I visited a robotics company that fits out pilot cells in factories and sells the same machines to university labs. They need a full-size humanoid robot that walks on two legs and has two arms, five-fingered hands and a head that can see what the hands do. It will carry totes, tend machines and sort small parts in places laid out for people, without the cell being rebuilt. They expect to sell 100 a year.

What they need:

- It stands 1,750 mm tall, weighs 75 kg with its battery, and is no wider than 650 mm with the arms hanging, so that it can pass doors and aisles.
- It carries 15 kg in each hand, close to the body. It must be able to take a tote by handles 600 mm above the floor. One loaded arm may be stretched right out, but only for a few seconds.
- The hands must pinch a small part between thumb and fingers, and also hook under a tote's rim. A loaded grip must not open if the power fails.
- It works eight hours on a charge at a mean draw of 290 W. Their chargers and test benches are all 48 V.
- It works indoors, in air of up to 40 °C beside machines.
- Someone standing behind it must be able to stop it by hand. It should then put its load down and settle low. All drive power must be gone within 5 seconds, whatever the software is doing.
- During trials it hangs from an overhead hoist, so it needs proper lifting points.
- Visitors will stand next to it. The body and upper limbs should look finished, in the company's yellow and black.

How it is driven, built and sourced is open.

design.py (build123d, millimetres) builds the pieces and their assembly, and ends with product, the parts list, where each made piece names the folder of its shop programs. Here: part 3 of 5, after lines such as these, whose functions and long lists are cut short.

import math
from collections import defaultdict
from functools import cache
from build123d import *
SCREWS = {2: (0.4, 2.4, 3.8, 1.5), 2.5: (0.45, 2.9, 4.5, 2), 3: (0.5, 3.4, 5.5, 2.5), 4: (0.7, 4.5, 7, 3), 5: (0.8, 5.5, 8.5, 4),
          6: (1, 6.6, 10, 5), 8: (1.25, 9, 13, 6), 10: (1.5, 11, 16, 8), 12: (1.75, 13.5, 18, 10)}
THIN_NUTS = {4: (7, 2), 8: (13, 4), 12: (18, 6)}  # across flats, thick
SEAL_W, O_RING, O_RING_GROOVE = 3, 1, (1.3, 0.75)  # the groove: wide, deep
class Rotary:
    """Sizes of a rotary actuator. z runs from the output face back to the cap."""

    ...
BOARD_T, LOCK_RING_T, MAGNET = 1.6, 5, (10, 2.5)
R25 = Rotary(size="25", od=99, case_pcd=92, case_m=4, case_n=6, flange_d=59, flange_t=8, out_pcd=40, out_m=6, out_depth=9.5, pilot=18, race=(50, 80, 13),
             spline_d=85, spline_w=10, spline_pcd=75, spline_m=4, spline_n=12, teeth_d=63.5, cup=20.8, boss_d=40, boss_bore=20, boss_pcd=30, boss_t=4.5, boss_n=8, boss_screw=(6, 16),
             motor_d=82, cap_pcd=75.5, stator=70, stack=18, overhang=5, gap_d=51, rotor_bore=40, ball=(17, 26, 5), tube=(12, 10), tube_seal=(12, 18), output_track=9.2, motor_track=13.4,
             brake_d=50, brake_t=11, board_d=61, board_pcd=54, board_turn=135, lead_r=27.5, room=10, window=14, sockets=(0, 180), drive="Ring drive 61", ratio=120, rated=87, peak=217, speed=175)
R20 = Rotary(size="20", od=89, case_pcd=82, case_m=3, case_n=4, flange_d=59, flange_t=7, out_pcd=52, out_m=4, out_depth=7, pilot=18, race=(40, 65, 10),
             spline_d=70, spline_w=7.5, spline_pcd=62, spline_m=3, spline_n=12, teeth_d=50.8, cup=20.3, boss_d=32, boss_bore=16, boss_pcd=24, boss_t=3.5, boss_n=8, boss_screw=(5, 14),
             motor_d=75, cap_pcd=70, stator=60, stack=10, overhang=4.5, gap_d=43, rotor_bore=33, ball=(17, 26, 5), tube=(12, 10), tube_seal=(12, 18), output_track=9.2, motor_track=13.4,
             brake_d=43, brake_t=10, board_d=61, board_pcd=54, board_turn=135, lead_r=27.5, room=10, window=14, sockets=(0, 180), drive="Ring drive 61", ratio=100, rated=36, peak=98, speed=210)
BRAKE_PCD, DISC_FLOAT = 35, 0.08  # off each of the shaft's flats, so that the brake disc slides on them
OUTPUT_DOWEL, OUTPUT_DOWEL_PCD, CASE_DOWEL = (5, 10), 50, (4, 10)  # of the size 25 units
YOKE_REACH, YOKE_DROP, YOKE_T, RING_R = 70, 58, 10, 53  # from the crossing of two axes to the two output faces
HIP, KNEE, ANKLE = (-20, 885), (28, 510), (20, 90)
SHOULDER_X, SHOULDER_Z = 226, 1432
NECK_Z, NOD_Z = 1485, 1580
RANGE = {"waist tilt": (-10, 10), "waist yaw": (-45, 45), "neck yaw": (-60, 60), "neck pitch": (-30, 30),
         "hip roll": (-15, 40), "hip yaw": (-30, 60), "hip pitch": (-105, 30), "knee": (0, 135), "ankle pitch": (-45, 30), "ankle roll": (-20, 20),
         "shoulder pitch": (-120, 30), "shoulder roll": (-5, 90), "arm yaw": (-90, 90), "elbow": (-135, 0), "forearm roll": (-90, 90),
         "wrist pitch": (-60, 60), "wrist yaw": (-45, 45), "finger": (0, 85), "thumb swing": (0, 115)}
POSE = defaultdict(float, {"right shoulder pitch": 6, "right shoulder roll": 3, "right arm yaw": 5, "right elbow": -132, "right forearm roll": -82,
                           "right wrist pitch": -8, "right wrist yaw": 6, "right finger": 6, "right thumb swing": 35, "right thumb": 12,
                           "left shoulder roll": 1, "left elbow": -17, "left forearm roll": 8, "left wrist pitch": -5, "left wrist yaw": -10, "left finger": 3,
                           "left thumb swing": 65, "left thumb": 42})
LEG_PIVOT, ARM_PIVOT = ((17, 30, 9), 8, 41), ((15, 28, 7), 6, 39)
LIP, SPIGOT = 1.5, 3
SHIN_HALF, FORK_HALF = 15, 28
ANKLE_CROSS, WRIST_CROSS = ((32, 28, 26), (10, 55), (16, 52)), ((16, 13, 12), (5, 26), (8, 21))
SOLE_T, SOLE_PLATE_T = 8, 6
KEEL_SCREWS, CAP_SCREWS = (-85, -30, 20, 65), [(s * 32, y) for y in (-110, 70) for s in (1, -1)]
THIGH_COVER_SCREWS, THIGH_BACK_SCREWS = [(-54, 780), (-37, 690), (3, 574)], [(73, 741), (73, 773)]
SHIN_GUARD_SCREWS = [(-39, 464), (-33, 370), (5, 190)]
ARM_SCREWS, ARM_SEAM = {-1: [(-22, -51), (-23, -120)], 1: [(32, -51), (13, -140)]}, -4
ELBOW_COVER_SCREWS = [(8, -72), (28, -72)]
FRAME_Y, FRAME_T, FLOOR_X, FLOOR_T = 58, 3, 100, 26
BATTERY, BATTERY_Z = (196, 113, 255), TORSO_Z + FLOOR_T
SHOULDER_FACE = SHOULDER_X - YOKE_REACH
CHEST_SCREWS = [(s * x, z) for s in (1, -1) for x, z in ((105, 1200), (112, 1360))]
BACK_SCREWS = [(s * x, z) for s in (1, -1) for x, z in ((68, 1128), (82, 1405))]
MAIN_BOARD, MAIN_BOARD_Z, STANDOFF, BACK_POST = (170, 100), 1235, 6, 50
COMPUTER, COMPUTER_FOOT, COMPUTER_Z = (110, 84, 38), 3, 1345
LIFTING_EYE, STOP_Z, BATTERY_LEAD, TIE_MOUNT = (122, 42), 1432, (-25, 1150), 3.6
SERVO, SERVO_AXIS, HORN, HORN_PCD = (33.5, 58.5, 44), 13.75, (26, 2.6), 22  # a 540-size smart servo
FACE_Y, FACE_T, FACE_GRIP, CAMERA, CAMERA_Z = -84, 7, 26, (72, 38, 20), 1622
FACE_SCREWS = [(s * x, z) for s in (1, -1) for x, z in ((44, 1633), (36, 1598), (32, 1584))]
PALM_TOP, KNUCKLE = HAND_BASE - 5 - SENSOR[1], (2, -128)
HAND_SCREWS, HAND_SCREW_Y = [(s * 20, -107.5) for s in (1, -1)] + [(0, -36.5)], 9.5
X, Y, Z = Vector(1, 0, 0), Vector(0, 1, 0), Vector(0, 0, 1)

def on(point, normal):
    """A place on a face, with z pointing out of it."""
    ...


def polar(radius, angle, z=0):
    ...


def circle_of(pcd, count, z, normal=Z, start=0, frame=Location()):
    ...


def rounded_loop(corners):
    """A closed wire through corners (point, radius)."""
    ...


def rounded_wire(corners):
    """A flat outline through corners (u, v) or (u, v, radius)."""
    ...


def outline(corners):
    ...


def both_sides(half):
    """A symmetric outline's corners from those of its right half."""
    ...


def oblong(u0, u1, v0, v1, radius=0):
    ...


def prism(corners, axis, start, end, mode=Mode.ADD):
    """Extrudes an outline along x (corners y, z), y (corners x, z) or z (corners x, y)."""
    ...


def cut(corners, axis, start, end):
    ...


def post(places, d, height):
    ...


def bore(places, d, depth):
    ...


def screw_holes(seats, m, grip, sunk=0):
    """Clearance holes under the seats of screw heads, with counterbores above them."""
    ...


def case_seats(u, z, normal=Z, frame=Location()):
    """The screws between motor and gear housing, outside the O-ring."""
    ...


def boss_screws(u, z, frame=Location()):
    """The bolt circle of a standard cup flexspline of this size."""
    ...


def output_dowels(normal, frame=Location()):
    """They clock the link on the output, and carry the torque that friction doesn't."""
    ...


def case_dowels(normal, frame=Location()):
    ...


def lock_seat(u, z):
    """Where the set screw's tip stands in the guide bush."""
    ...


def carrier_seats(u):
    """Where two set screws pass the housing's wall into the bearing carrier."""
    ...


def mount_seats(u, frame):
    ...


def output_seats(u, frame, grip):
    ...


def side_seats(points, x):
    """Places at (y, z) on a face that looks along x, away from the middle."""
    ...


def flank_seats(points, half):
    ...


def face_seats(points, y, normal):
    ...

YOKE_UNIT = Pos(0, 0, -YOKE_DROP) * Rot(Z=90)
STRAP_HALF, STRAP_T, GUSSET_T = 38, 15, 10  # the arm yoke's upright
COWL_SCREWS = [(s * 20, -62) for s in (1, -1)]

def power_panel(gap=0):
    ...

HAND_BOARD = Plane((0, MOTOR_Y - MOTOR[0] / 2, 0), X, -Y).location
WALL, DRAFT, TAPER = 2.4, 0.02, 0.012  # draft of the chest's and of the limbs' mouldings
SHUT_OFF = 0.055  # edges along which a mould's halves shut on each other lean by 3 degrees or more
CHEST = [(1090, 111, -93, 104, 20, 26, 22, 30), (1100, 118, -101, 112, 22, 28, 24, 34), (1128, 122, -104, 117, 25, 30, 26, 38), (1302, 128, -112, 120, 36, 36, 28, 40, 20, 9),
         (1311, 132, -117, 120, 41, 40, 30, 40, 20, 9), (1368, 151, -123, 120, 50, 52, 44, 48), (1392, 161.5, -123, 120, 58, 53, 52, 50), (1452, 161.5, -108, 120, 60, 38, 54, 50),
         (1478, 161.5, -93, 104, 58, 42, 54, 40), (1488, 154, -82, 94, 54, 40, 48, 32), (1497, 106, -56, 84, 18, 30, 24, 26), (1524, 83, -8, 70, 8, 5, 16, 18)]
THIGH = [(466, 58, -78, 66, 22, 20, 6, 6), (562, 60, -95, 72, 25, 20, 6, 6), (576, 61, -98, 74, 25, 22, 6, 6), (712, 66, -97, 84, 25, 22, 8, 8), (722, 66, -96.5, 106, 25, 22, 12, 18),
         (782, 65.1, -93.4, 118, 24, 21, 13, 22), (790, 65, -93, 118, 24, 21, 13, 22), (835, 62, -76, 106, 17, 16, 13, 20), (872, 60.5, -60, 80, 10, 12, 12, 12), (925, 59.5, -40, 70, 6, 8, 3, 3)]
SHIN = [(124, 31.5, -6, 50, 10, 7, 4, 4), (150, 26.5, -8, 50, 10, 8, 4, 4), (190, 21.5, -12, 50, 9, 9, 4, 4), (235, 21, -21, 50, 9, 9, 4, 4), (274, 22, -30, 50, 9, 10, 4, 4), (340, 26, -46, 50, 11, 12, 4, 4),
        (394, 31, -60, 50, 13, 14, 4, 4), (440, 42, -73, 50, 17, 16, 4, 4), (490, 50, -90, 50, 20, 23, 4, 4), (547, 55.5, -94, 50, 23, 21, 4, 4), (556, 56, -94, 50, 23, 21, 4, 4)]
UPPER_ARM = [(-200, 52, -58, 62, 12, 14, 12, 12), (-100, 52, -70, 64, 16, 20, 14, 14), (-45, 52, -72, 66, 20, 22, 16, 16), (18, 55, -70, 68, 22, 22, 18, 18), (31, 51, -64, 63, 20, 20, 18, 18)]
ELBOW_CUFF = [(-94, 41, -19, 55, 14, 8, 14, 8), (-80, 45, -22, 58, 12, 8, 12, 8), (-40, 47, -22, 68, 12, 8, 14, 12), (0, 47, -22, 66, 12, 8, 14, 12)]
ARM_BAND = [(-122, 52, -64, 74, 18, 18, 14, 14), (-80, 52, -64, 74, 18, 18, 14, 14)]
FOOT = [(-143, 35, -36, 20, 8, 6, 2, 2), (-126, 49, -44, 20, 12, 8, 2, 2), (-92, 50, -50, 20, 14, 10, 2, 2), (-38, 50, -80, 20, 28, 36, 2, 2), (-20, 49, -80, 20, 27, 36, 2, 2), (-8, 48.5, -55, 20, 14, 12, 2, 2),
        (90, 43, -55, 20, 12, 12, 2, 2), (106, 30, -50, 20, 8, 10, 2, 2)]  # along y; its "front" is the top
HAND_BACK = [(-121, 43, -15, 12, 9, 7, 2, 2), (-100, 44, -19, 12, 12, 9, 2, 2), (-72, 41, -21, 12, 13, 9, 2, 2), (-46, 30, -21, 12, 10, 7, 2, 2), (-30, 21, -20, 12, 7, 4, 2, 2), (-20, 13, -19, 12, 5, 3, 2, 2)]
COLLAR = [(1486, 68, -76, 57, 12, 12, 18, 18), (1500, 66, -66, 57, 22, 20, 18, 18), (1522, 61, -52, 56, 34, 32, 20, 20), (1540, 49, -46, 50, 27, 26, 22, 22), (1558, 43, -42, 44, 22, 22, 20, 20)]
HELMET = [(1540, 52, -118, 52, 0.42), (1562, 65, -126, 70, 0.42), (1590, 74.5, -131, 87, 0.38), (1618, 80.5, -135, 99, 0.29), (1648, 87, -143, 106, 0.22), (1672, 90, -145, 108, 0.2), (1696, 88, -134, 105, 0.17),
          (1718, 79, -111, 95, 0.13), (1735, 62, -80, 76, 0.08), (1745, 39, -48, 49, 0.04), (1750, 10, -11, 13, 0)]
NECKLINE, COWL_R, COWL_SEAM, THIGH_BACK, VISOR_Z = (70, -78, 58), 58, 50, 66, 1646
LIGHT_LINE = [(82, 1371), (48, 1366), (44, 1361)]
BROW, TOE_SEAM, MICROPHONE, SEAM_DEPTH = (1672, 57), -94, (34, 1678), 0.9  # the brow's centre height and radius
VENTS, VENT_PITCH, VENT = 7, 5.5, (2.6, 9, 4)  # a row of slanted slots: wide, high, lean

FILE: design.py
ARM_TAB, ARM_VENT_Z, THIGH_VENT_Z, THIGH_SEAM = (27, -67.5, -116), -103, 818, 735  # the tab: half width, front, lower edge
JAW_SEAM = [(110, 1618), (-37, 1618), (-37, 1630), (-60, 1630), (-92, 1618), (-160, 1618)]
# Side views of the moulded limb covers: the edge that the cavity shapes, from the lowest corner to the highest, then the core's edge
THIGH_EDGE = ([(40, 470), (-18, 494, 4), (-82, 559.6, 24), (-110, 561.2), (-110, 829.5), (-54, 832.5, 4), (-21, 918, 5), (-14, 918.5)],
              [(-6, 918, 10), (30, 896, 80), (THIGH_BACK, 856), (THIGH_BACK, 712), (THIGH_BACK - 2, 570), (58, 520, 60), (45, 470.4, 4)])
THIGH_BACK_EDGE = [(THIGH_BACK, 722.5), (125, 723.7), (125, 812), (THIGH_BACK, 856)]
SHIN_EDGE = [(30, 124.5), (-110, 132), (-110, 556.5)], [(-83, 555, 20), (-19, 489, 4), (-18, 440, 30), (-4, 402, 40), (2, 365, 100), (30, 200, 200)]
ARM_EDGES = {-1: ([(ARM_SEAM, -162.5), (-34, -148, 20), (-52, -90, 8), (-90, -86), (-90, 29.6), (ARM_SEAM, 30.8)], []),
             1: ([(56, -191), (80, -190.6), (80, 29.6), (ARM_SEAM, 30.8)], [(ARM_SEAM, -162.5)])}


def facets(row, crown, half):
    """A row's corners. half: -1 or 1 for the front or the rear of a moulding, with draft on the flanks."""
    _, w, front, back, fx, fy, bx, by = row[:8]
    nose = [(0, front - crown)] if crown else []
    if half:
        return both_sides(nose + [(w - fx, front), (w - DRAFT * -(front + fy), front + fy), (w, 0)] if half < 0 else [(w, 0), (w - DRAFT * (back - by), back - by), (w - bx, back)])
    return both_sides(nose + [(w - fx, front), (w, front + fy), (w, back - by), (w - bx, back)])


def hull(rows, wall=0.0, radius=8, crown=0, half=0, shut=(False, False), taper=0):
    """A faceted body with rounded edges. With wall: the room inside it, which runs past its open ends. taper: how it widens along y."""
    loops = [[Vector(x and x + math.copysign(1, x) * taper * y, y) for x, y in facets(row, crown, half)] for row in rows]
    wires = []
    for k, (row, loop) in enumerate(zip(rows, loops)):
        count, lift = len(loop), 0
        if wall:
            normals = [(loop[(i + 1) % count] - loop[i]).normalized().cross(Z) for i in range(count)]
            near = [j for j in (k - 1, k + 1) if 0 <= j < len(rows)]
            slopes = [[(loops[j][i] + loops[j][(i + 1) % count] - loop[i] - loop[(i + 1) % count]).dot(normals[i]) / 2 / (rows[j][0] - row[0]) for j in near] for i in range(count)]
            if len(near) == 2:
                lift = max((wall * (math.hypot(1, a) - math.hypot(1, b)) / (a - b) if abs(a - b) > 0.15 else 0 for a, b in slopes), key=abs)
            else:
                lift = (wall if shut[k > 0] else -0.5) * (-1 if k else 1)
            shifts = [sum(s * lift - wall * math.hypot(1, s) for s in pair) / len(pair) for pair in slopes]
            shifts = [1 if half and abs(loop[i].Y) + abs(loop[(i + 1) % count].Y) == 0 else d for i, d in enumerate(shifts)]
            loop = [p + Vector(shifts[i - 1] * normals[i].Y - shifts[i] * normals[i - 1].Y, shifts[i] * normals[i - 1].X - shifts[i - 1] * normals[i].X) / normals[i - 1].cross(normals[i]).Z for i, p in enumerate(loop)]
        corners = []
        for i, (p, drawn) in enumerate(zip(loop, loops[k])):
            back, ahead = loop[i - 1] - p, loop[(i + 1) % count] - p
            fits = 0.45 * min(back.length, ahead.length) * math.tan(math.radians(back.get_angle(ahead)) / 2)
            drop = row[8] * (abs(drawn.X) > row[1] - 3) + row[9] * (drawn.X == 0) if len(row) > 8 else 0
            drop += (DRAFT if k else SHUT_OFF) * half * p.Y * (1 if row[0] > SHOULDER_Z else -1)
            corners.append((Vector(p.X, p.Y, row[0] + lift - drop), 0 if half and drawn.Y == 0 else min(fits, radius - wall) if drawn.X else fits / 10 if len(row) > 8 else fits))
        wires.append(rounded_loop(corners))
    return Solid.make_loft(wires, ruled=True)


def shell(outer, inner, pillars=(), d=9):
    """A cover: the room is taken out, less a pillar from each seat on the frame to the wall."""
    add(outer)
    add(inner.cut(*(seat * Solid.make_cylinder(d / 2, 70) for seat in pillars)) if pillars else inner, mode=Mode.SUBTRACT)


COVER_GRIP = 1.6


def cover_holes(seats):
    screw_holes([seat * Pos(0, 0, COVER_GRIP) for seat in seats], 3, COVER_GRIP, 70)


def tabs(points, flank, thick=COVER_GRIP, way=-1, web=0):
    """Ribs that reach from a moulding's closed end to its screws on the frame's flanks. A web ties each to the cover's flank."""
    def section(s, y, z, grow, tall):
        inner, outer = flank - grow, flank + thick + grow
        tie_rib = [(outer, 4.4 - grow), (outer + web, 4.4 - grow), (outer + web, 5.8 + grow), (outer, 5.8 + grow)] if web else []
        return Pos(0, y, z) * (Plane.XZ * rounded_wire([(s * u, v) for u, v in ((inner, -tall), (outer, -tall), *tie_rib, (outer, tall), (inner, tall))]))
    return [Solid.make_loft([section(s, y + way * far, z, grow, tall) for far, grow, tall in ((-4, -0.07, 7), (106, 0.94, 11))], True) for s in (1, -1) for y, z in points]


def side_pins(points, flank):
    """The wells and holes of those screws, which slides form."""
    pin = Solid.make_cylinder(SCREWS[3][1] / 2, COVER_GRIP) + Pos(0, 0, COVER_GRIP) * Solid.make_cone(3.1, 4.3, 100)
    return [seat * pin for seat in flank_seats(points, flank)]


def hollow_bosses(seats):
    return [seat * (Solid.make_cone(4.5, 5.2, 70) - Solid.make_cone(2, 1.35, 70)) for seat in seats]


def limb_cover(body, room, edge, points, flank, **tab):
    shell(body, room.cut(*tabs(points, flank, **tab)))
    keep(edge[0] + edge[1], "x")
    add(side_pins(points, flank), mode=Mode.SUBTRACT)


def seam(zone, skin):
    """A groove: what of the zone lies outside the body under the skin."""
    add(zone - skin, mode=Mode.SUBTRACT)


def front_slot(corners, y0, y1):
    """A slot in a cover's front, with draft. corners: its outline for a given growth."""
    return Solid.make_loft([Pos(0, y, 0) * (Plane.XZ * rounded_wire(corners(DRAFT * (y1 - y)))) for y in (y0, y1)], True)


def vent_row(z, y0, y1):
    w, h, lean = (size / 2 for size in VENT)
    slot = front_slot(lambda more: [(u * (w + more) - v * lean, z + v * (h + more), 0.6) for u, v in ((-1, -1), (1, -1), (1, 1), (-1, 1))], y0, y1)
    return [Pos(X * VENT_PITCH * (k - VENTS // 2)) * slot for k in range(VENTS)]


def keep(corners, axis, reach=300):
    prism(corners, axis, -reach, reach, Mode.INTERSECT)


# ---- Chest: two mouldings that part at y = 0
@cache
def chest_body(half, wall=0.0):
    return hull(CHEST, wall, 16, 3, half, (False, True))


def chest_openings(half):
    """The neckline, and the armholes in which the shoulder yokes swing."""
    x, front, back = NECKLINE
    openings = [prism(both_sides([(x - 4, front, 10), (x + 1, 0), (x + 1 - SHUT_OFF * back, back, 22)]), "z", NECK_Z - 2, 1540, Mode.PRIVATE)]
    for s in (1, -1):
        armhole = prism(both_sides([(0, -71), (68, -67, 64), (68, 67, 64), (0, 71)]), "x", 0, s * 20, Mode.PRIVATE)
        openings.append(Pos(s * (SHOULDER_FACE - 5), 0, SHOULDER_Z) * Rot(Z=-s * half * math.degrees(SHUT_OFF)) * armhole)
    return openings


def eye_slots():
    """The back cover slides on past the lifting eyes."""
    (x, y), half = LIFTING_EYE, 9.5
    mouth = half + SHUT_OFF * (y + 11)
    return [prism([(s * (x - mouth), -1), (s * (x + mouth), -1), (s * (x + half), y + 10, 9), (s * (x - half), y + 10, 9)], "z", NECK_Z, 1540, Mode.PRIVATE) for s in (1, -1)]


@cache
def light_line():
    def outline(y, half):
        upper, lower = (both_sides([(x + half, z + s * half) for x, z in LIGHT_LINE]) for s in (1, -1))
        return Pos(0, y, 0) * (Plane.XZ * rounded_wire(upper + lower[::-1]))
    return Solid.make_loft([outline(-130, 1.7), outline(-118, 1.1)], True) - chest_body(-1, SEAM_DEPTH)


def make_chest_cover():
    with BuildPart() as chest:
        bosses = hollow_bosses(face_seats(CHEST_SCREWS, -FRAME_Y - FRAME_T, -Y))
        shell(chest_body(-1), chest_body(-1, WALL).cut(*bosses))
        add(chest_openings(-1), mode=Mode.SUBTRACT)
        add(light_line(), mode=Mode.SUBTRACT)
    return chest.part


def back_wells():
    return [seat * Solid.make_cone(3.3, 3.8, 20) for seat in face_seats(BACK_SCREWS, FRAME_Y + FRAME_T + BACK_POST + COVER_GRIP, Y)]


def make_back_cover():
    rear, seats = CHEST[4][3], face_seats(BACK_SCREWS, FRAME_Y + FRAME_T + BACK_POST, Y)
    with BuildPart() as back:
        shell(chest_body(1), chest_body(1, WALL).cut(*(seat * Solid.make_cone(5.5, 6, 20) for seat in seats)))
        add(chest_openings(1) + eye_slots(), mode=Mode.SUBTRACT)
        add(back_wells(), mode=Mode.SUBTRACT)
        bore([seat * Pos(0, 0, 3) for seat in seats], 3.4, 3)
        bore([on((0, rear, STOP_Z), Y)], 16.2, 5)
        cut(power_panel(1), "y", rear - 10, rear)
        for s in (1, -1):
            for k in range(-3, 4):
                cut(oblong(s * 6, s * 52, COMPUTER_Z + 8 * k - 2, COMPUTER_Z + 8 * k + 2, 2), "y", rear - 5, rear + 1)
    return back.part


COLLAR_SCREWS = [(s * 40, -30) for s in (1, -1)] + [(s * 42, 36) for s in (1, -1)]


def make_collar(side):
    seats = [Pos(x, y, NECK_Z) for x, y in COLLAR_SCREWS]
    with BuildPart() as collar:
        shell(hull(COLLAR, radius=20), hull(COLLAR, WALL, 20), seats)
        post(seats, 9, 4)
        keep(oblong(0, side * 100, NECK_Z, NOD_Z), "y")
        cover_holes(seats)
    return collar.part


# ---- Head
@cache
def helmet_body(wall=0.0):
    wires = []
    for k, (z, w, front, back, narrow) in enumerate(HELMET):
        below, above = HELMET[max(k - 1, 0)], HELMET[min(k + 1, len(HELMET) - 1)]
        lean = math.atan2(max(below[1] - above[1], 0), above[0] - below[0])
        side, z = wall * math.cos(lean), z - wall * math.sin(lean) - (k == 0) * bool(wall)
        points = []
        for i in range(24):
            u, v = (math.copysign(abs(c) ** 0.8, c) for c in (round(math.sin(i * math.pi / 12), 9), round(math.cos(i * math.pi / 12), 9)))
            points.append(Vector((w - side) * u * (1 - narrow * min(v, 0) ** 2), (front + back) / 2 + ((back - front) / 2 - side) * v, z))
        wires.append(Wire([Edge.make_spline(points, periodic=True, parameters=list(range(25)))]))
    return Solid.make_loft(wires)


@cache
def helmet_shell():
    return helmet_body() - helmet_body(WALL)


def visor_zone():
    with BuildPart() as zone:
        prism(both_sides([(52, VISOR_Z), (63, 1700, 60), (66, 1722), (50, 1770)]), "y", -160, -52)
        prism(both_sides([(63, -52.5), (52, -10, 60), (40, 48, 20)]), "z", 1700, 1770)
    return zone.part


def face_zone():
    with BuildPart() as zone:
        prism([(-160, 1574), (-98, 1574, 6), (-39, 1626, 14), (-14, 1635, 2), (-12, 1664, 2), (-92, 1624), (-160, 1624)], "x", -100, 100)
        prism(both_sides([(49, 1620), (52, VISOR_Z)]), "y", -160, FACE_Y)
    return zone.part


def make_visor():
    with BuildPart() as visor:
        add(helmet_shell())
        add(visor_zone(), mode=Mode.INTERSECT)
        with BuildSketch(Plane((0, -60, BROW[0]), X, -Y)) as brow:
            Circle(BROW[1] + 1)
            Circle(BROW[1] - 1, mode=Mode.SUBTRACT)
            Rectangle(200, 100, align=(Align.CENTER, Align.MIN), mode=Mode.INTERSECT)
        seam(extrude(brow.sketch, 100, mode=Mode.PRIVATE), helmet_body(SEAM_DEPTH))
    return visor.part


def make_face_plate():
    seats = face_seats(FACE_SCREWS, FACE_Y, -Y)
    with BuildPart() as face:
        shell(helmet_body(), helmet_body(WALL), seats, 8)
        add(face_zone(), mode=Mode.INTERSECT)
        post(seats, 8, 12)
        cut(oblong(-CAMERA[0] / 2 - 0.5, CAMERA[0] / 2 + 0.5, CAMERA_Z - 10.5, CAMERA_Z + 10.5, 8), "y", -160, FACE_Y)
        screw_holes(face_seats(FACE_SCREWS, FACE_Y - FACE_GRIP, -Y), 3, FACE_GRIP, 40)
    return face.part


def make_helmet_side(side):
    """The helmet is bonded from two sides and a jaw, which fit the printer"""
    with BuildPart() as helmet:
        add(helmet_shell())
        prism([*JAW_SEAM, (-160, 1760), (110, 1760)], "x", 0, side * 100, Mode.INTERSECT)
        add([visor_zone(), face_zone()], mode=Mode.SUBTRACT)
        bore(side_seats([MICROPHONE], side * 100), 3, 40)
    return helmet.part


def make_jaw():
    with BuildPart() as jaw:
        add(helmet_shell())
        keep([(-160, 1547), (-104, 1547, 40), (-60, 1558, 80), (30, 1562, 60), (110, 1584), *JAW_SEAM], "x")
        add(face_zone(), mode=Mode.SUBTRACT)
    return jaw.part


# ---- Arms
COWL_JOINS = [(s * 44, -72) for s in (1, -1)]


@cache
def cowl_body(side, wall=0.0):
    """A drum round the roll axis with a flat outer face, and the band under it with its raised tab."""
    r = COWL_R - wall
    profile = lambda less: [(side * x, z, radius) for x, z, radius in ((-r + less, r - less, r - less), (r - less, r - less, 0.8 * (r - less)), (r - less, wall - 92 + less / 4, 3), (less - r + 3, wall - 92 + less / 4, 3))]
    drum = Solid.make_loft([Pos(0, y, 0) * (Plane.XZ * rounded_wire(profile(less))) for y, less in ((wall - 72, 14), (wall * 0.7 - 68, 7), (wall * 0.3 - 60, 2), (-48, 0), (58, 0), (69 - wall * 0.3, 2), (75 - wall * 0.7, 7), (78 - wall, 14))], True)
    half, front, low = ARM_TAB
    tab = prism(oblong(wall - half, half - wall, low + wall, -80, 5 - wall), "y", front + wall, -56, Mode.PRIVATE)
    return drum.fuse(hull(ARM_BAND, wall, 14), tab)


def cowl_ring(y, way):
    with BuildSketch(Plane(Y * y, z_dir=Y * way)) as groove:
        Circle(39)
        Circle(36, mode=Mode.SUBTRACT)
    extrude(groove.sketch, -1.2, mode=Mode.SUBTRACT)


def cowl_slot(side):
    """The yoke's neck swings in it."""
    cut([(side * x, z) for x, z in ((0, 0), (-40, -62), (-90, -62), (-90, 90), (62, 90), (62, 44))], "y", YOKE_DROP - YOKE_T - 5.5, YOKE_DROP + 0.5)


def make_cowl(side):
    with BuildPart() as cowl:
        shell(cowl_body(side), cowl_body(side, WALL).cut(*(Pos(x * 1.2, COWL_SEAM - 8, z) * Box(26, 16, 9, mode=Mode.PRIVATE) for x, z in COWL_JOINS)))
        keep(oblong(-100, COWL_SEAM, -200, 100), "x")
        cowl_slot(side)
        cut([(side * x, z) for x, z in ((0, 0), (-70, -14), (-70, 70), (8, 70))], "y", -14, 1)  # the cable's slot
        cowl_ring(-72, -1)
        add(vent_row(ARM_VENT_Z, ARM_TAB[1] - 1, ARM_TAB[1] + WALL + 1), mode=Mode.SUBTRACT)
        for zone in (prism(oblong(side * 20, side * 70, 46, 48), "y", -47, COWL_SEAM, Mode.PRIVATE), prism(oblong(side * 20, side * 70, -78, 48), "y", -47, -45.5, Mode.PRIVATE)):
            seam(zone, cowl_body(side, SEAM_DEPTH))  # round the outer shield
        with BuildSketch(Plane((0, -62, 0), X, -Y)) as rim:
            Circle(COWL_R - 2.5)
            Circle(COWL_R - 4, mode=Mode.SUBTRACT)
            add(outline(oblong(-COWL_R, COWL_R, -COWL_R, -20)), mode=Mode.INTERSECT)
        seam(extrude(rim.sketch, 12, mode=Mode.PRIVATE), cowl_body(side, SEAM_DEPTH))  # under the drum
        bore(face_seats(COWL_JOINS, COWL_SEAM, Y), 2.3, 12)
    return cowl.part


def make_cowl_back(side):
    seats = face_seats(COWL_SCREWS, YOKE_DROP + STRAP_T, Y) + face_seats(COWL_JOINS, COWL_SEAM, Y)
    with BuildPart() as cowl:
        shell(cowl_body(side), cowl_body(side, WALL), seats)
        keep(oblong(COWL_SEAM, 100, -200, 100), "x")
        cowl_slot(side)
        cowl_ring(78, 1)
        cover_holes(seats)
    return cowl.part


ARM_FLANK, THIGH_FLANK = ARM_PIVOT[2] + ARM_PIVOT[0][2] + LIP, LEG_PIVOT[2] + LEG_PIVOT[0][2] + LIP


def arm_body(half, wall=0.0):
    return hull(UPPER_ARM, wall, 12, 1.5, taper=-half * TAPER)


def make_arm_cover(half):
    with BuildPart() as cover:
        limb_cover(arm_body(half), arm_body(half, WALL), ARM_EDGES[half], ARM_SCREWS[half], ARM_FLANK, thick=4, way=half)
    return cover.part


def make_elbow_cuff(side):
    seats = side_seats(ELBOW_COVER_SCREWS, side * (ARM_PIVOT[2] - 1))
    with BuildPart() as cuff:
        shell(hull(ELBOW_CUFF), hull(ELBOW_CUFF, WALL), seats)
        prism([(-40, -100), (80, -100), (80, -16), (26, -8, 6), (2, -34, 10), (-14, -70, 8), (-40, -74)], "x", 0, side * 60, Mode.INTERSECT)
        cover_holes(seats)
    return cuff.part


def make_hand_back():
    """Screwed from the palm's side; its bosses clamp the hand board."""
    seats = [HAND_BOARD * Pos(x, z, BOARD_T) for x, z in HAND_SCREWS]
    with BuildPart() as back:
        shell(hull(HAND_BACK, crown=1.5), hull(HAND_BACK, 1.6, crown=1.5, shut=(True, False)), seats, 6.6)
        keep([(-30, -130), (-6, -130), (-6, -115), (-4.2, -113), (-4.2, -40), (-14, -32), (-14, 0), (-30, 0)], "x")
        post(seats, 6.6, 8)
        bore([seat * Pos(0, 0, 7) for seat in seats], 1.7, 7)
    return back.part


# ---- Legs
@cache
def thigh_body(wall=0.0, half=-1):
    return hull(THIGH, wall, 7, taper=-half * TAPER)


def thigh_panel(wall=0.0):
    return prism([(-110, 586 - wall), (wall - 96.8, 586 - wall), (wall - 95.8, 706 + wall), (-110, 706 + wall)], "x", -31 - wall, 31 + wall, Mode.PRIVATE)


@cache
def thigh_seam():
    return front_slot(lambda more: oblong(-44 - more, 44 + more, THIGH_SEAM - 0.6 - more, THIGH_SEAM + 0.6 + more), -100, -88) - thigh_body(SEAM_DEPTH)


@cache
def thigh_face():
    """The cover's outside: what the mould's cavity leaves free."""
    return (thigh_body() - thigh_panel() - thigh_seam()).cut(*(slot - thigh_body(WALL) for slot in vent_row(THIGH_VENT_Z, -90, -74)))


def make_thigh_cover():
    """With vents, a seam and a sunk panel in front; open behind, where the calf comes in as the knee folds."""
    with BuildPart() as cover:
        limb_cover(thigh_face(), thigh_body(WALL) - thigh_panel(WALL), THIGH_EDGE, THIGH_COVER_SCREWS, THIGH_FLANK, web=14)
    return cover.part


def make_thigh_back():
    with BuildPart() as cover:
        shell(thigh_body(half=1), thigh_body(WALL, 1))
        keep(THIGH_BACK_EDGE, "x")
        add([tab & thigh_body(WALL / 2, 1) for tab in tabs(THIGH_BACK_SCREWS, THIGH_FLANK, way=1)])
        add(side_pins(THIGH_BACK_SCREWS, THIGH_FLANK), mode=Mode.SUBTRACT)
    return cover.part


def shin_body(wall=0.0):
    return hull(SHIN, wall, 9, 1, taper=TAPER)


def make_shin_guard():
    with BuildPart() as cover:
        limb_cover(shin_body(), shin_body(2), SHIN_EDGE, SHIN_GUARD_SCREWS, SHIN_HALF)
    return cover.part


FOOT_TOP = SOLE_T + SOLE_PLATE_T


def foot_body(wall=0.0):
    toe, heel = FOOT[0][0] + wall + 0.2, FOOT[-1][0] - wall - 0.2
    return (Rot(X=-90) * hull(FOOT, wall, taper=TAPER)) & prism([(toe, FOOT_TOP), (heel, FOOT_TOP), (heel - 2, 100), (toe + 2, 100)], "x", -60, 60, Mode.PRIVATE)


def make_foot_cap():
    with BuildPart() as cap:
        shell(foot_body(), foot_body(WALL).cut(*hollow_bosses([Pos(x, y, FOOT_TOP) for x, y in CAP_SCREWS])))
        cut(both_sides([(SHIN_HALF + 2, 0), (SHIN_HALF + 0.6, 100)]), "y", -21, 110)
        seam(prism(oblong(-60, 60, FOOT_TOP, 100), "y", TOE_SEAM - 1.5, TOE_SEAM, Mode.PRIVATE), foot_body(SEAM_DEPTH))
    return cap.part

# ======== Putting it together
PLACES, BODIES = defaultdict(list), defaultdict(list)
JOINS, JOINTS, LOOPS, COUPLES, DRIVES, TENDONS, HARNESSES, TOOLS, STOPS = ([] for _ in range(9))


def at(frame, point=(0, 0, 0)):
    return [round(v, 4) for v in (frame * Pos(Vector(point))).position]


def toward(frame, way):
    return [round(v, 10) for v in (frame * Pos(Vector(way))).position - frame.position]

def copy(piece, body, place):
    PLACES[piece].append(place)
    BODIES[body].append(f"{piece}-{len(PLACES[piece])}")
    return BODIES[body][-1]


def copies(piece, shape):
    return [place * shape for place in PLACES[piece]]


class Bench:
    """A sub-assembly and its steps. Ways are given in the frame of what is put."""

    def __init__(self, name):
        self.name, self.steps = name, []

    def step(self, names, frame, way, travel):
        self.steps.append({"put": names, "from": toward(frame, way), "travel": travel} if self.steps else {"put": names})

    def path(self, names, frame, *points):
        self.steps.append({"put": names, "path": [toward(frame, point) for point in points]})

    def put(self, piece, body, place, way=Z, travel=150, **joined):
        name = copy(piece, body, place)
        self.step([name], place, way, travel)
        JOINS.extend([name, other, how] for how, other in joined.items())
        return name

    def screws(self, m, length, body, seats, kind="Screw M", clear=8):
        self.step([copy(f"{kind}{m}x{length}", body, seat) for seat in seats], seats[0], Z, length + clear)

    def dowels(self, d, length, body, seats, holder):
        """Pressed in by half their length."""
        names = [copy(f"Dowel {d}x{length}", body, seat * Pos(0, 0, -length / 2)) for seat in seats]
        self.step(names, seats[0], Z, 20)
        JOINS.extend([name, holder, "press"] for name in names)

    def bearing(self, piece, place, way, outer, inner):
        """outer, inner: each ring's body, and the copy that it is pressed to, if that is there yet."""
        names = [copy(f"{piece} {which} ring", body, place) for which, (body, _) in (("outer", outer), ("inner", inner))]
        self.step(names, place, way, 160)
        JOINS.extend([name, seat, "press"] for name, (_, seat) in zip(names, (outer, inner)) if seat)
        return names[1]

    def fit(self, other, frame, way, travel=150, then=None):
        self.steps.append({"group": other.name, "steps": other.steps})
        if then:
            self.path(["@" + other.name], frame, way * travel, then)
        else:
            self.step(["@" + other.name], frame, way, travel)


def hinge(name, base, moves, frame, axis, span=None, pose=0):
    JOINTS.append({"name": name, "type": "hinge", "on": base, "moves": moves, "at": at(frame), "axis": toward(frame, axis)})
    if span:
        JOINTS[-1]["range"] = [span[0] - pose, span[1] - pose]


def rotary_unit(u, name, base, link, frame, out, span, pose, sense):
    """A whole rotary actuator. frame: its housing; out: its output as turned; sense: +1 if the joint counts about the unit's z."""
    rotor, n, z = name + " rotor", " " + u.size, lambda height: frame * Pos(0, 0, height)
    unit, motor, spindle, rear = (Bench(f"{name} {part}") for part in ("unit", "motor", "spindle", "brake"))
    unit.housing = unit.put("Gear housing" + n, base, frame)
    unit.put("Outer shim" + n, base, z(u.race1), -Z)
    race = unit.bearing(f"Crossed roller {u.race[0]}", z(u.race0), -Z, (base, unit.housing), (link, None))
    flange = unit.put("Output flange" + n, link, out, -Z, press=race)
    if u is R25:
        unit.dowels(*CASE_DOWEL, base, case_dowels(-Z, frame), unit.housing)
        unit.dowels(*OUTPUT_DOWEL, link, output_dowels(-Z, out), flange)
    if u is R20:
        unit.put("Bearing retainer", base, frame, -Z)
        unit.screws(u.case_m, 8, base, circle_of(u.case_pcd, 6, u.face - 2, -Z, frame=frame))
    tube = unit.put("Cable tube" + n, link, out, glue=flange)
    unit.put("Inner shim" + n, link, z(u.race1))
    unit.put("Race clamp" + n, link, out)
    cup = unit.put("Flexspline" + n, link, out * Pos(0, 0, u.boss_z))
    unit.screws(*u.boss_screw, link, boss_screws(u, u.boss_z + u.boss_t, out))

    can = unit.can = motor.put("Motor housing" + n, base, frame)
    motor.put("Circular spline" + n, base, z(u.spline0), -Z)
    motor.screws(u.spline_m, {4: 16, 3: 12, 2.5: 10}[u.spline_m], base, circle_of(u.spline_pcd, u.spline_n, u.spline0, -Z, frame=frame))
    front = motor.bearing(f"Rotor bearing {u.ball[0]}", z(u.ball0), Z, (base, can), (rotor, None))
    stator = motor.put("Stator" + n, base, z(u.stack0), glue=can)
    shaft = spindle.put("Rotor shaft" + n, rotor, frame, press=front)
    magnets = spindle.put("Rotor" + n, rotor, z(u.stack0), glue=shaft)
    motor.fit(spindle, frame, Z)
    motor.put(f"Shaft seal {u.shaft_seal[0]}", base, z(u.seal0), -Z, 30, press=can)
    wave = motor.put("Wave generator" + n, rotor, z(u.spline0), -Z, glue=shaft)
    motor.put(f"Shaft seal {u.tube_seal[0]}", rotor, z(u.spline0 - SEAL_W), -Z, 30, press=wave)
    plate = rear.put("Rear plate" + n, base, frame)
    rear.bearing(f"Rotor bearing {u.ball[0]}", z(u.plate), -Z, (base, plate), (rotor, shaft))
    brake = [copy("Brake" + n, base, z(u.brake0)), copy("Brake disc" + n, rotor, z(u.brake0))]
    rear.step(brake, frame, -Z, 60)
    if u.brake_d > BRAKE_PCD:
        rear.screws(2.5, 8, base, circle_of(BRAKE_PCD, 2, u.plate + 3, frame=frame))
    else:
        JOINS.append([brake[0], plate, "glue"])
    motor.fit(rear, frame, Z)
    motor.put(f"Motor encoder ring {u.ball[0]}", rotor, z(u.deck - 1), glue=shaft)

    unit.put("O-ring" + n, base, z(u.split - O_RING_GROOVE[1] / 2))
    unit.fit(motor, frame, Z)
    unit.screws(u.case_m, {4: 12, 3: 10, 2.5: 10}[u.case_m], base, case_seats(u, u.split + 5, frame=frame))
    unit.put(f"Output encoder ring {u.tube[0]}", link, z(u.deck + 1.1), glue=tube)
    unit.put(f"Edge bush {u.tube[0]}", link, z(u.board), travel=30, glue=tube)
    unit.board = unit.put(u.drive, base, z(u.board), solder=stator)
    JOINS.append([unit.board, brake[0], "solder"])
    unit.screws(2, 6, base, circle_of(u.board_pcd, 2, u.board + BOARD_T, start=u.board_turn, frame=frame))
    unit.cap = unit.put("Rotary cap" + n, base, frame)
    unit.screws(2.5, 10, base, circle_of(u.cap_pcd, 4, u.plate + 5, start=45, frame=frame))

    hinge(name, base, link, z(u.race0), Z * sense, span, pose)
    hinge(rotor, base, rotor, z(u.stack0), Z * sense)
    COUPLES.append({"follows": rotor, "drive": name, "ratio": -u.ratio, "between": [wave, cup], "unit": True})
    DRIVES.append({"joint": name, "by": [stator, magnets], "rated": u.rated, "peak": u.peak, "speed": u.speed, "brake": True})
    unit.size, unit.frame, unit.out, unit.base, unit.link = u, frame, out, base, link
    return unit


def linear_unit(u, name, base, link, fixed, moving, shut, rod_name, facing=1):
    """A whole linear actuator between two eyes, whose frames have x along their pins or studs. facing: -1 turns its sockets round."""
    case, rod, rotor, n = name + " case", name + " rod", name + " rotor", " " + u.size
    line = moving.position - fixed.position
    across = Vector(toward(fixed, X * facing))
    frame = Plane(fixed.position, across - line.normalized() * across.dot(line.normalized()), line).location
    z, back = lambda height: frame * Pos(0, 0, height), Rot(Y=180)
    out = line.length - shut
    unit, spindle, guide, tail = (Bench(f"{name} {part}") for part in ("unit", "spindle", "guide", "tail"))
    unit.housing = unit.put(u.kind + " screw housing", case, frame)
    stator = unit.put("Screw stator" + n, case, z(u.stack1) * back, glue=unit.housing)
    nut, screw = copy(rod_name + " roller nut", rotor, z(u.nut0)), copy(rod_name + " roller screw", rod, z(u.nut0 + 2 + out))
    spindle.step([nut, screw], frame, Z, 0)
    magnets = spindle.put("Screw rotor" + n, rotor, z(u.stack0), -Z, glue=nut)
    spindle.put("Encoder magnet", rotor, z(u.nut0 - MAGNET[1]), -Z, glue=nut)
    unit.fit(spindle, frame, -Z, 400)
    for height in (u.race0, u.race0 + u.thrust[2]):  # back to back, with their preload ground in
        unit.bearing(f"Thrust bearing {u.thrust[0]}", z(height), Z, (case, None), (rotor, nut))
    unit.put("Lock ring" + n, rotor, z(u.race1), travel=250)
    nose = guide.put(u.kind + " screw nose", case, frame)
    guide.put(u.kind + " guide bush", case, z(u.bush), press=nose)
    guide.put("Set screw M{}x{}".format(*u.set_screw), case, frame * lock_seat(u, u.lock) * Pos(0, 0, u.set_screw[1]), travel=30)
    unit.fit(guide, frame, Z, 250)
    carrier = tail.put("Bearing carrier" + n, case, frame)
    tail.bearing(f"Tail bearing {u.ball[0]}", z(u.nut0), Z, (case, carrier), (rotor, nut))
    unit.fit(tail, frame, -Z)
    for seat in carrier_seats(u):
        unit.put("Set screw M3x5", case, frame * seat, travel=30)
    unit.board = unit.put(u.drive, case, z(u.board) * back, solder=stator)
    unit.screws(2, 4, case, circle_of(u.board_pcd, 2, u.board - BOARD_T, -Z, frame=frame))
    unit.cap = unit.put("Eye cap" + n, case, frame, -Z)
    unit.put("Wiper" + n, case, z(u.tip - 2), travel=250, glue=nose)
    kind = ("Rod end" if u.pin else "Ball joint") + f" M{u.eye_m}"
    for body, place, holder, pin in ((case, frame, base, fixed), (rod, z(line.length) * back, link, moving)):
        eye = Bench(body + " eye")
        eye.step([copy(kind, body, place), copy(kind + " ball", holder, pin)], place, Z, 0)
        eye.put(f"Thin nut M{u.eye_m}", body, place * Pos(0, 0, u.neck - THIN_NUTS[u.eye_m][1]) * Rot(Z=30), travel=30)
        unit.fit(eye, place, -Z, 40)

    if u.pin:
        hinge(name + " swing", base, case, fixed, X)  # a ball eye, of which only the swing about its pin is used
    else:
        JOINTS.append({"name": name + " swing", "type": "ball", "on": base, "moves": case, "at": at(fixed), "axis": toward(frame, Z), "range": [-25, 25]})
    JOINTS.append({"name": name + " stroke", "type": "slide", "on": case, "moves": rod, "at": at(z(u.tip)), "axis": toward(frame, Z), "range": [round(-out, 2), round(u.stroke - out, 2)]})
    hinge(rotor, case, rotor, z(u.stack0), Z)
    LOOPS.append({"between": [rod, link], "at": at(moving), "axis": toward(moving, X), **({} if u.pin else {"type": "ball"})})
    COUPLES.append({"follows": rotor, "drive": name + " stroke", "ratio": -360 / u.lead, "between": [nut, screw], "unit": True})
    unit.size, unit.frame, unit.base, unit.motor = u, frame, case, [stator, magnets]
    return unit


# ======== Wiring: 48 V and CAN run from drive to drive, and through each hollow shaft but for the loops at hips, knees and forearms
FREE_LENGTHS = {"shoulder": [11, 200], "arm yoke": [11, 220], "upper arm": [11, 220], "elbow": [105, 130], "forearm": [8, 145, 90], "wrist link": [66], "wrist": [100, 160], "force sensor": [20],
                "battery": [105], "waist feed": [285, 11], "waist": [11, 200], "inertial sensor": [90, 80], "computer": [120], "neck feed": [115, 105, 140], "neck": [130], "camera": [325], "stop button": [180, 180],
                "arm feed": [105, 90], "leg feed": [37, 150, 205], "hip roll": [11, 200], "hip": [11, 250, 70], "thigh": [95, 130], "knee": [75, 165, 110], "calf link": [40]}


def bus(gauge, amps, source=("", "")):
    """The four wires of a link. source: the numbers of the main board's branch and bus, where the link starts there."""
    branch, can = source
    nets = (f"+48V_{branch}>+48V", "GND", f"CANH{can}>CANH", f"CANL{can}>CANL") if branch else ("+48V", "GND", "CANH", "CANL")
    return list(zip(nets, (f"AWG{gauge} red silicone", f"AWG{gauge} black silicone", "AWG26 white silicone", "AWG26 blue silicone"), (amps, amps, 0.05, 0.05)))


def heavy_bus(amps, source=("", "")):
    """A link behind a fuse of more than one contact's 5 A: each pole has two wires and two contacts."""
    wires = bus(20, amps / 2, source)
    return wires + wires[:2]


def way(frame, *points):
    return [at(frame, point) for point in points]


def tie(holder, frame, point, along=-Z):
    return {"tie": holder, "at": at(frame, point), "along": toward(frame, along)}


def tie_mount(bench, holder, body, frame, point, normal, along, bundle):
    """Sticks a mount on a face, and gives the tie on it for a bundle of that diameter."""
    place = frame * Plane(point, Vector(along).cross(normal), normal).location
    return tie(bench.put("Tie mount", body, place, travel=15, glue=holder), place, Z * (TIE_MOUNT + bundle / 2), Y)


def socket(board, ref, six_way=False):
    """pins: where the wires of a link go. A six-way socket has a column each for 48 V, ground and CAN."""
    return {"board": board, "ref": ref, **({"pins": (1, 2, 3, 6, 4, 5)} if six_way else {})}


def plug(unit, frame, facing):
    """That socket of a drive which looks most nearly the given way."""
    aims = [Vector(toward(unit.frame, polar(1, angle))).dot(Vector(toward(frame, facing))) for angle in unit.size.sockets]
    return socket(unit.board, "J1" if (aims[0] > aims[1]) == isinstance(unit.size, Rotary) else "J2", unit.size.board_d > 40)


def terminal(piece, by, frame, point, out, row=X):
    return {"on": piece, "by": by, "at": at(frame, point), "out": toward(frame, out), "row": toward(frame, row)}


def pigtail(unit, bundle=4.6):
    """From a rotary drive's solder pads through its shaft, to the output face. The lead lies flat under a dab of silicone, which keeps the joint's twist from the pads."""
    u = unit.size
    pads = {"board": unit.board, "ref": "J5", "after": unit.board, "out": toward(unit.frame, Y)}
    dab = {"by": "glue", "on": unit.board, "at": at(unit.frame, (0, -u.tube[0] / 2 - 1.5, u.board + BOARD_T + bundle / 2)), "along": pads["out"], "after": unit.board}
    return [pads, dab, *way(unit.frame, Z * (u.board - 2), Z * u.wall, Z * 4)]


def harness(name, after, wires, start, *through, cover="twisted"):
    *through, end = through
    lengths, holds = iter(FREE_LENGTHS[name.removeprefix("left ").removeprefix("right ")]), {}
    via = ["a", next(lengths)]
    for item in through:
        if isinstance(item, dict):
            holds[f"t{len(holds) + 1}"] = item
            via += [f"t{len(holds)}", next(lengths)]
        else:
            via.append(item)
    pins = [side.pop("pins", range(1, len(wires) + 1)) for side in (start, end)]
    for soldered, other in ((start, end), (end, start)):
        if "after" in soldered:
            other["fitted_in_place"] = True
    HARNESSES.append({"name": name, "after": after, "ends": {"a": start, "b": end}, "holds": holds, "runs": [{"via": via + ["b"], "cover": cover} if cover else via + ["b"]],
                      "wires": [[net, f"a.{a}", f"b.{b}", size, amps] for a, b, (net, size, amps) in zip(*pins, wires)]})
    if cover == "braid":  # the wires lie straight in a braid, so CAN goes as a twisted pair in a jacket of its own
        cores = [[net, a[2:], b[2:], size.split()[1], amps] for net, a, b, size, amps in HARNESSES[-1]["wires"][2:4]]
        HARNESSES[-1]["wires"][2:4], HARNESSES[-1]["cables"] = [], [{"kind": "2x0.08 twisted pair robot cable", "d": 2.3, "from": "a", "to": "b", "cores": cores}]
    return HARNESSES[-1]


def wire_yoke(name, after, wires, first, second):
    harness(name, after, wires, *pigtail(first), *way(second.frame, (60, 0, 62), (49, 0, 76), (49, 0, 100), (45, 0, 110)), plug(second, second.frame, X))


def wire_arm(arm, side):
    (pitch, roll, yaw, elbow, twist, first, second), (rolled, top, bent), hand = arm.units, arm.frames, arm.hand
    after, fore = arm.steps[-1]["put"][0], twist.out
    wire_yoke(f"{side} shoulder", after, heavy_bus(8), pitch, roll)
    harness(f"{side} arm yoke", after, heavy_bus(8), *pigtail(roll), *way(rolled, (0, 66, -6), (0, 70, -22), (0, 69, -46), (0, 56, -60)), plug(yaw, rolled, Y))
    harness(f"{side} upper arm", after, heavy_bus(8), *pigtail(yaw), *way(top, (0, -5, -13), (3, -22, -24), (18, -33, -28), (31, -21, -29)), plug(elbow, top, X))
    (_, *supply), *rest = bus(24, 2)
    harness(f"{side} elbow", after, [("FOREARM>+48V", *supply), *rest], socket(elbow.board, "J1"), *way(top, (-31, -14, -38), (-34, -24, -70)), tie(arm.plate, top, (-37, -23, -105)),
            *way(top, (-22, -28, -145)), *way(bent, (-22, -10, -6)), plug(twist, bent, -X), cover="braid")
    harness(f"{side} forearm", after, bus(24, 2), *pigtail(twist, 3), *way(fore, (-2, -1, -11), (-14, -8, -18)), tie(arm.spine, fore, (-11.5, -18, -38)),
            *way(fore, (-20, -22, -60), (-42, -22, -58), (-50, -10, -45)), plug(second, fore, -X))
    harness(f"{side} wrist link", after, bus(24, 2), plug(second, fore, X), *way(fore, (0, -4, -43)), plug(first, fore, -X))
    harness(f"{side} wrist", after, bus(24, 1.5), plug(first, fore, X), *way(fore, (50, -10, -45), (40, -22, -58), (18, -18, -76)), tie(arm.spine, fore, (12, -14, -98)),
            *way(fore, (24, -24, -140)), *way(hand.frame, (27, -20, -4), (18, -9, -34)), {"board": hand.board, "ref": "J1"}, cover="braid")
    harness(f"{side} force sensor", after, [(net, f"AWG30 {colour}", 0.05) for net, colour in (("+3V3", "red"), ("GND", "black"), ("FTX", "white"), ("FRX", "blue"))],
            terminal(hand.sensor, "lead", hand.frame, (-8, -8, PALM_TOP), -Z), {"board": hand.board, "ref": "J2"}, cover=None)


def wire_side(robot, torso, side, s, leg, arm, after):
    k, mirrored = int(s < 0), lambda frame, *points: way(frame, *((s * x, y, z) for x, y, z in points))
    upper, lower, (outer, inner) = leg.upper, leg.lower, leg.calves
    harness(f"{side} arm feed", after, heavy_bus(8, (4 + k, 2)), socket(robot.board, f"J{5 + k}", True), *mirrored(torso, (71, 71, 1340)),
            robot.ties[side, "arm"], *mirrored(torso, (68, 72, 1418), (48, 60, 1432)), plug(arm.units[0], torso, Y), cover="braid")
    harness(f"{side} leg feed", after, heavy_bus(10, (1 + k, 1)), socket(robot.board, f"J{2 + k}", True), robot.ties[side, "leg"],
            *mirrored(torso, (99, 66, 1113), (107, 36, 1102)), robot.ties[side, "waist"], *mirrored(torso, (99, -68, 1086), (106, -100, 1050)),
            *way(leg.yaw.frame, (-72, 0, 106)), plug(leg.yaw, leg.yaw.frame, -X), cover="braid")
    wire_yoke(f"{side} hip roll", after, heavy_bus(10), leg.roll, leg.yaw)
    harness(f"{side} hip", after, heavy_bus(10), *pigtail(leg.yaw, 5.2), *mirrored(leg.stand, (2, -10, 902)), *mirrored(upper, (12, -28, 874), (28, -19, 845)), leg.ties[k],
            *mirrored(upper, (34, -6, 796), (29, -5, 781)), plug(leg.knee, upper, X * s), cover="braid")
    harness(f"{side} thigh", after, heavy_bus(10), plug(leg.knee, upper, -X * s), *mirrored(upper, (-27, -8, 770), (-36, -6, 740)), leg.ties[1 - k],
            *mirrored(upper, (-36, -18, 640), (-27, -16, 610)), plug(leg.hip, upper, -X * s))
    harness(f"{side} knee", after, heavy_bus(10), plug(leg.hip, upper, X * s), *mirrored(upper, (27, -15, 600), (33, -6, 582)), leg.ties[2],
            *mirrored(upper, (33, -14, 520)), *mirrored(lower, (28, -6, 484)), tie(leg.bone, lower, (s * 18, 19, 442)), *mirrored(lower, (28, 16, 414), (50, 14, 392), (56, 22, 372)),
            plug(outer, lower, X * s), cover="braid")
    harness(f"{side} calf link", after, heavy_bus(10), plug(outer, lower, -X * s), *way(lower, (0, 26, 367)), plug(inner, lower, X * s))


def wire_torso(robot, torso, tilt, waist, neck, after):
    main = lambda ref: {"board": robot.board, "ref": ref}
    harness("battery", after, [("GND", "AWG12 black silicone", 20), ("BATTERY", "AWG12 red silicone", 20)], terminal(robot.battery, "lead", torso, (BATTERY_LEAD[0], BATTERY[1] / 2, BATTERY_LEAD[1]), Y),
            *way(torso, (-25, 96, 1160), (-25, 109, 1186)), main("J1"), cover=None)
    harness("waist feed", after, bus(18, 5, (3, 3)), socket(robot.board, "J4", True), *way(torso, (8, 74, 1128), (0, 58, 1105), (0, 12, 1105), (0, -4, 1097)), *pigtail(waist)[::-1])
    wire_yoke("waist", after, bus(18, 3), tilt, waist)
    harness("inertial sensor", after, bus(20, 0.05), terminal(robot.imu, "lead", tilt.frame, (0, 86, 25), Z), *way(tilt.frame, (6, 72, 55)), {"by": "tape", "on": tilt.can, "at": at(tilt.frame, polar(R25.motor_d / 2 + 2.3, 60, 85)), "along": toward(tilt.frame, Z)},
            *way(tilt.frame, (40, 28, 108), (50, 10, 113)), plug(tilt, tilt.frame, X), cover="braid")
    harness("computer", after, [(net, size, amps) for net, (_, size, amps) in zip(("+12V_1", "GND", "CANH3", "CANL3"), bus(22, 2.1))], main("J7"), *way(torso, (-104, 74, 1280), (-88, 82, 1328)),
            terminal(robot.computer, "JST XH 4", torso, (-COMPUTER[0] / 2, 86, 1335), -X, Z))
    servo_bus = [("GND", "AWG22 black silicone", 1), ("+12V_2", "AWG22 red silicone", 1), ("D+", "AWG26 white silicone", 0.05), ("D-", "AWG26 blue silicone", 0.05)]
    yaw_socket = lambda x: terminal(neck.servos[0], "JST EH 4", torso, (x, SERVO_AXIS, 1510), Y, Z)
    harness("neck feed", after, servo_bus, main("J8"), *way(torso, (103, 72, 1282)), robot.ties["neck"],
            *way(torso, (92, 68, 1400), (90, 68, 1430)), robot.ties["nape"], *way(torso, (26, 58, 1444), (8, 36, 1480), (6, 33, 1504)), yaw_socket(6))
    harness("neck", after, servo_bus, yaw_socket(-6), *way(torso, (-6, 35, 1524)), *way(neck.turned, (0, 30, 1560), (0, 42, 1588)), terminal(neck.servos[1], "JST EH 4", neck.turned, (0, SERVO[0] / 2, 1600), Y))
    harness("camera", after, [], terminal(neck.camera, "USB-C", neck.head, (0, FACE_Y, CAMERA_Z), Y), *way(neck.head, (-16, -34, 1626), (-42, -10, 1606)),
            *way(torso, (-34, 12, 1556), (-26, 30, 1516), (-20, 34, 1480), (-22, 52, 1446), (-30, 78, 1432)),
            terminal(robot.computer, "USB-C", torso, (-32, 82, COMPUTER_Z + COMPUTER[1] / 2), Z), cover=None)["cables"] = [{"kind": "USB robot cable", "d": 3, "from": "a", "to": "b", "amps": 0.5}]


def wire_stop(robot, torso, after):
    harness("stop button", after, [(net, f"AWG26 {colour}", 0.01) for net, colour in (("+3V3", "red"), ("RUN1", "yellow"), ("+3V3", "red"), ("RUN2", "orange"))], {"board": robot.board, "ref": "J9"}, *way(torso, (104, 78, 1246), (108, 76, 1320)),
            robot.ties["stop"], *way(torso, (96, 80, 1430), (60, 96, 1452), (24, 74, 1450)), terminal(robot.stop, "solder", torso, (0, CHEST[4][3] - 28, STOP_Z), -Y))


def turn(axis, angle):
    return Location((0, 0, 0), tuple(axis), angle)


def rotary_joint(u, side, axis, base, link, frame, sense, zero):
    """zero: the frame that its output carries when the joint is at 0. Gives the unit and the turn of all that follows."""
    name = f"{side} {axis}".strip()
    move = frame * turn(Z * sense, POSE[name]) * frame.inverse()
    return rotary_unit(u, name, base, link, frame, move * zero, RANGE[axis], POSE[name], sense), move


def mount(bench, unit, then=None):
    u = unit.size
    bench.fit(unit, unit.frame, Z, u.face + 2.5 if then else 150, then)
    bench.screws(u.case_m, 14 if u is R25 else 10, unit.base, mount_seats(u, unit.frame))


def yoke_joint(bench, driver, place, side, axis, link, sense, zero, piece="Yoke"):
    """Bolts a yoke to a unit's output and sets the next unit into it."""
    bench.put(piece, driver.link, place, -Y)
    bench.screws(6, 14, driver.link, output_seats(R25, driver.out, 5))
    unit, move = rotary_joint(R25, side, axis, driver.link, link, place * YOKE_UNIT, sense, zero)
    mount(bench, unit)
    return unit, move


def side_plate(name, piece, body, place, pivot, points, s):
    """A side plate with its bearings pressed in."""
    bench = Bench(name)
    bench.plate = bench.put(piece, body, place)
    for point in points:
        bench.bearing(f"Pivot bearing {pivot[0][0]}", place * side_seats([point[:2]], s * pivot[2])[0], -Z, (body, bench.plate), (point[2], None))
    return bench


def pivot_sleeves(bench, pivot, body, place):
    (d, _, width), m, half = pivot
    for seat in flank_seats([(0, 0)], half):
        bench.put(f"Pivot sleeve {d}", body, place * seat, travel=25)
        bench.screws(m, {8: 20, 6: 14}[m], body, [place * seat * Pos(0, 0, width + 2 - m)])


def cover_screws(bench, body, place, points, half, length=8):
    for x in (half, -half):
        bench.screws(3, length, body, [place * seat * Pos(0, 0, COVER_GRIP) for seat in side_seats(points, x)], clear=32)


def tapping(bench, d, length, body, seats):
    bench.screws(d, length, body, seats, "Tapping screw ", 50)


def screw_drive(name, unit, lever, speed, pair=1, **more):
    """Rated at the shortest lever, which lies at an end of the pitch range. 
    At ankle and wrist both units of the pair drive both axes, though each axis names one"""
    DRIVES.append({"joint": name, "by": unit.motor, "rated": round(pair * unit.size.rated * lever / 1000), "peak": round(pair * unit.size.peak * lever / 1000), "speed": speed, **more})


def posed_hinge(side, axis, base, link, frame, about):
    name = f"{side} {axis}".strip()
    hinge(name, base, link, frame, about, RANGE[axis], POSE[name])
    return frame * turn(about, POSE[name]) * frame.inverse()


def stops(side, axis, *pairs):
    """The copies that meet at the two ends of a range; one pair if it is the same at both."""
    name = f"{side} {axis}"
    STOPS.extend({"joint": name, "at": end - POSE[name], "between": list(pair)} for end, pair in zip(RANGE[axis], pairs * 2))


def knee_link(name, body, start, end, across, x):
    """A link from its bush to its pressed pin; x: its near face along the pins."""
    bench, place = Bench(name), Plane(start + across * x, end - start, across).location
    bench.link = bench.put("Knee link", body, place)
    bench.put("Link bush", body, place * Pos(0, 0, 0.4), travel=20, press=bench.link)
    return bench


def cross_joint(bench, kind, cross, body, place, block):
    _, (thin, length), _ = cross
    bench.put(f"{kind} cross pin", body, place * Plane((0, 0, 0), X, -Y).location, travel=cross[2][1] + 5)
    bench.put(f"Dowel {thin}x{length}", body, place * on(-X * length / 2, X), travel=length + 5, press=block)


def build_foot(side, place):
    body, bench, top = f"{side} foot", Bench(f"{side} foot"), SOLE_T + SOLE_PLATE_T
    keel = bench.keel = bench.put("Foot keel", body, place * Pos(0, *ANKLE))
    for s in (1, -1):
        bench.put("Roll bush", body, place * Pos(0, *ANKLE) * on(Y * s * (ANKLE_CROSS[0][1] / 2 + 1.05), Y * s), -Z, 13, press=keel)
    plate = bench.put("Sole plate", body, place * Pos(0, 0, SOLE_T), -Z)
    bench.screws(6, 16, body, [place * on((0, y, SOLE_T), -Z) for y in KEEL_SCREWS])
    bench.put("Foot cap", body, place)
    tapping(bench, 4.8, 16, body, [place * on((x, y, SOLE_T), -Z) for x, y in CAP_SCREWS])
    bench.put("Sole", body, place, -Z, glue=plate)
    return bench
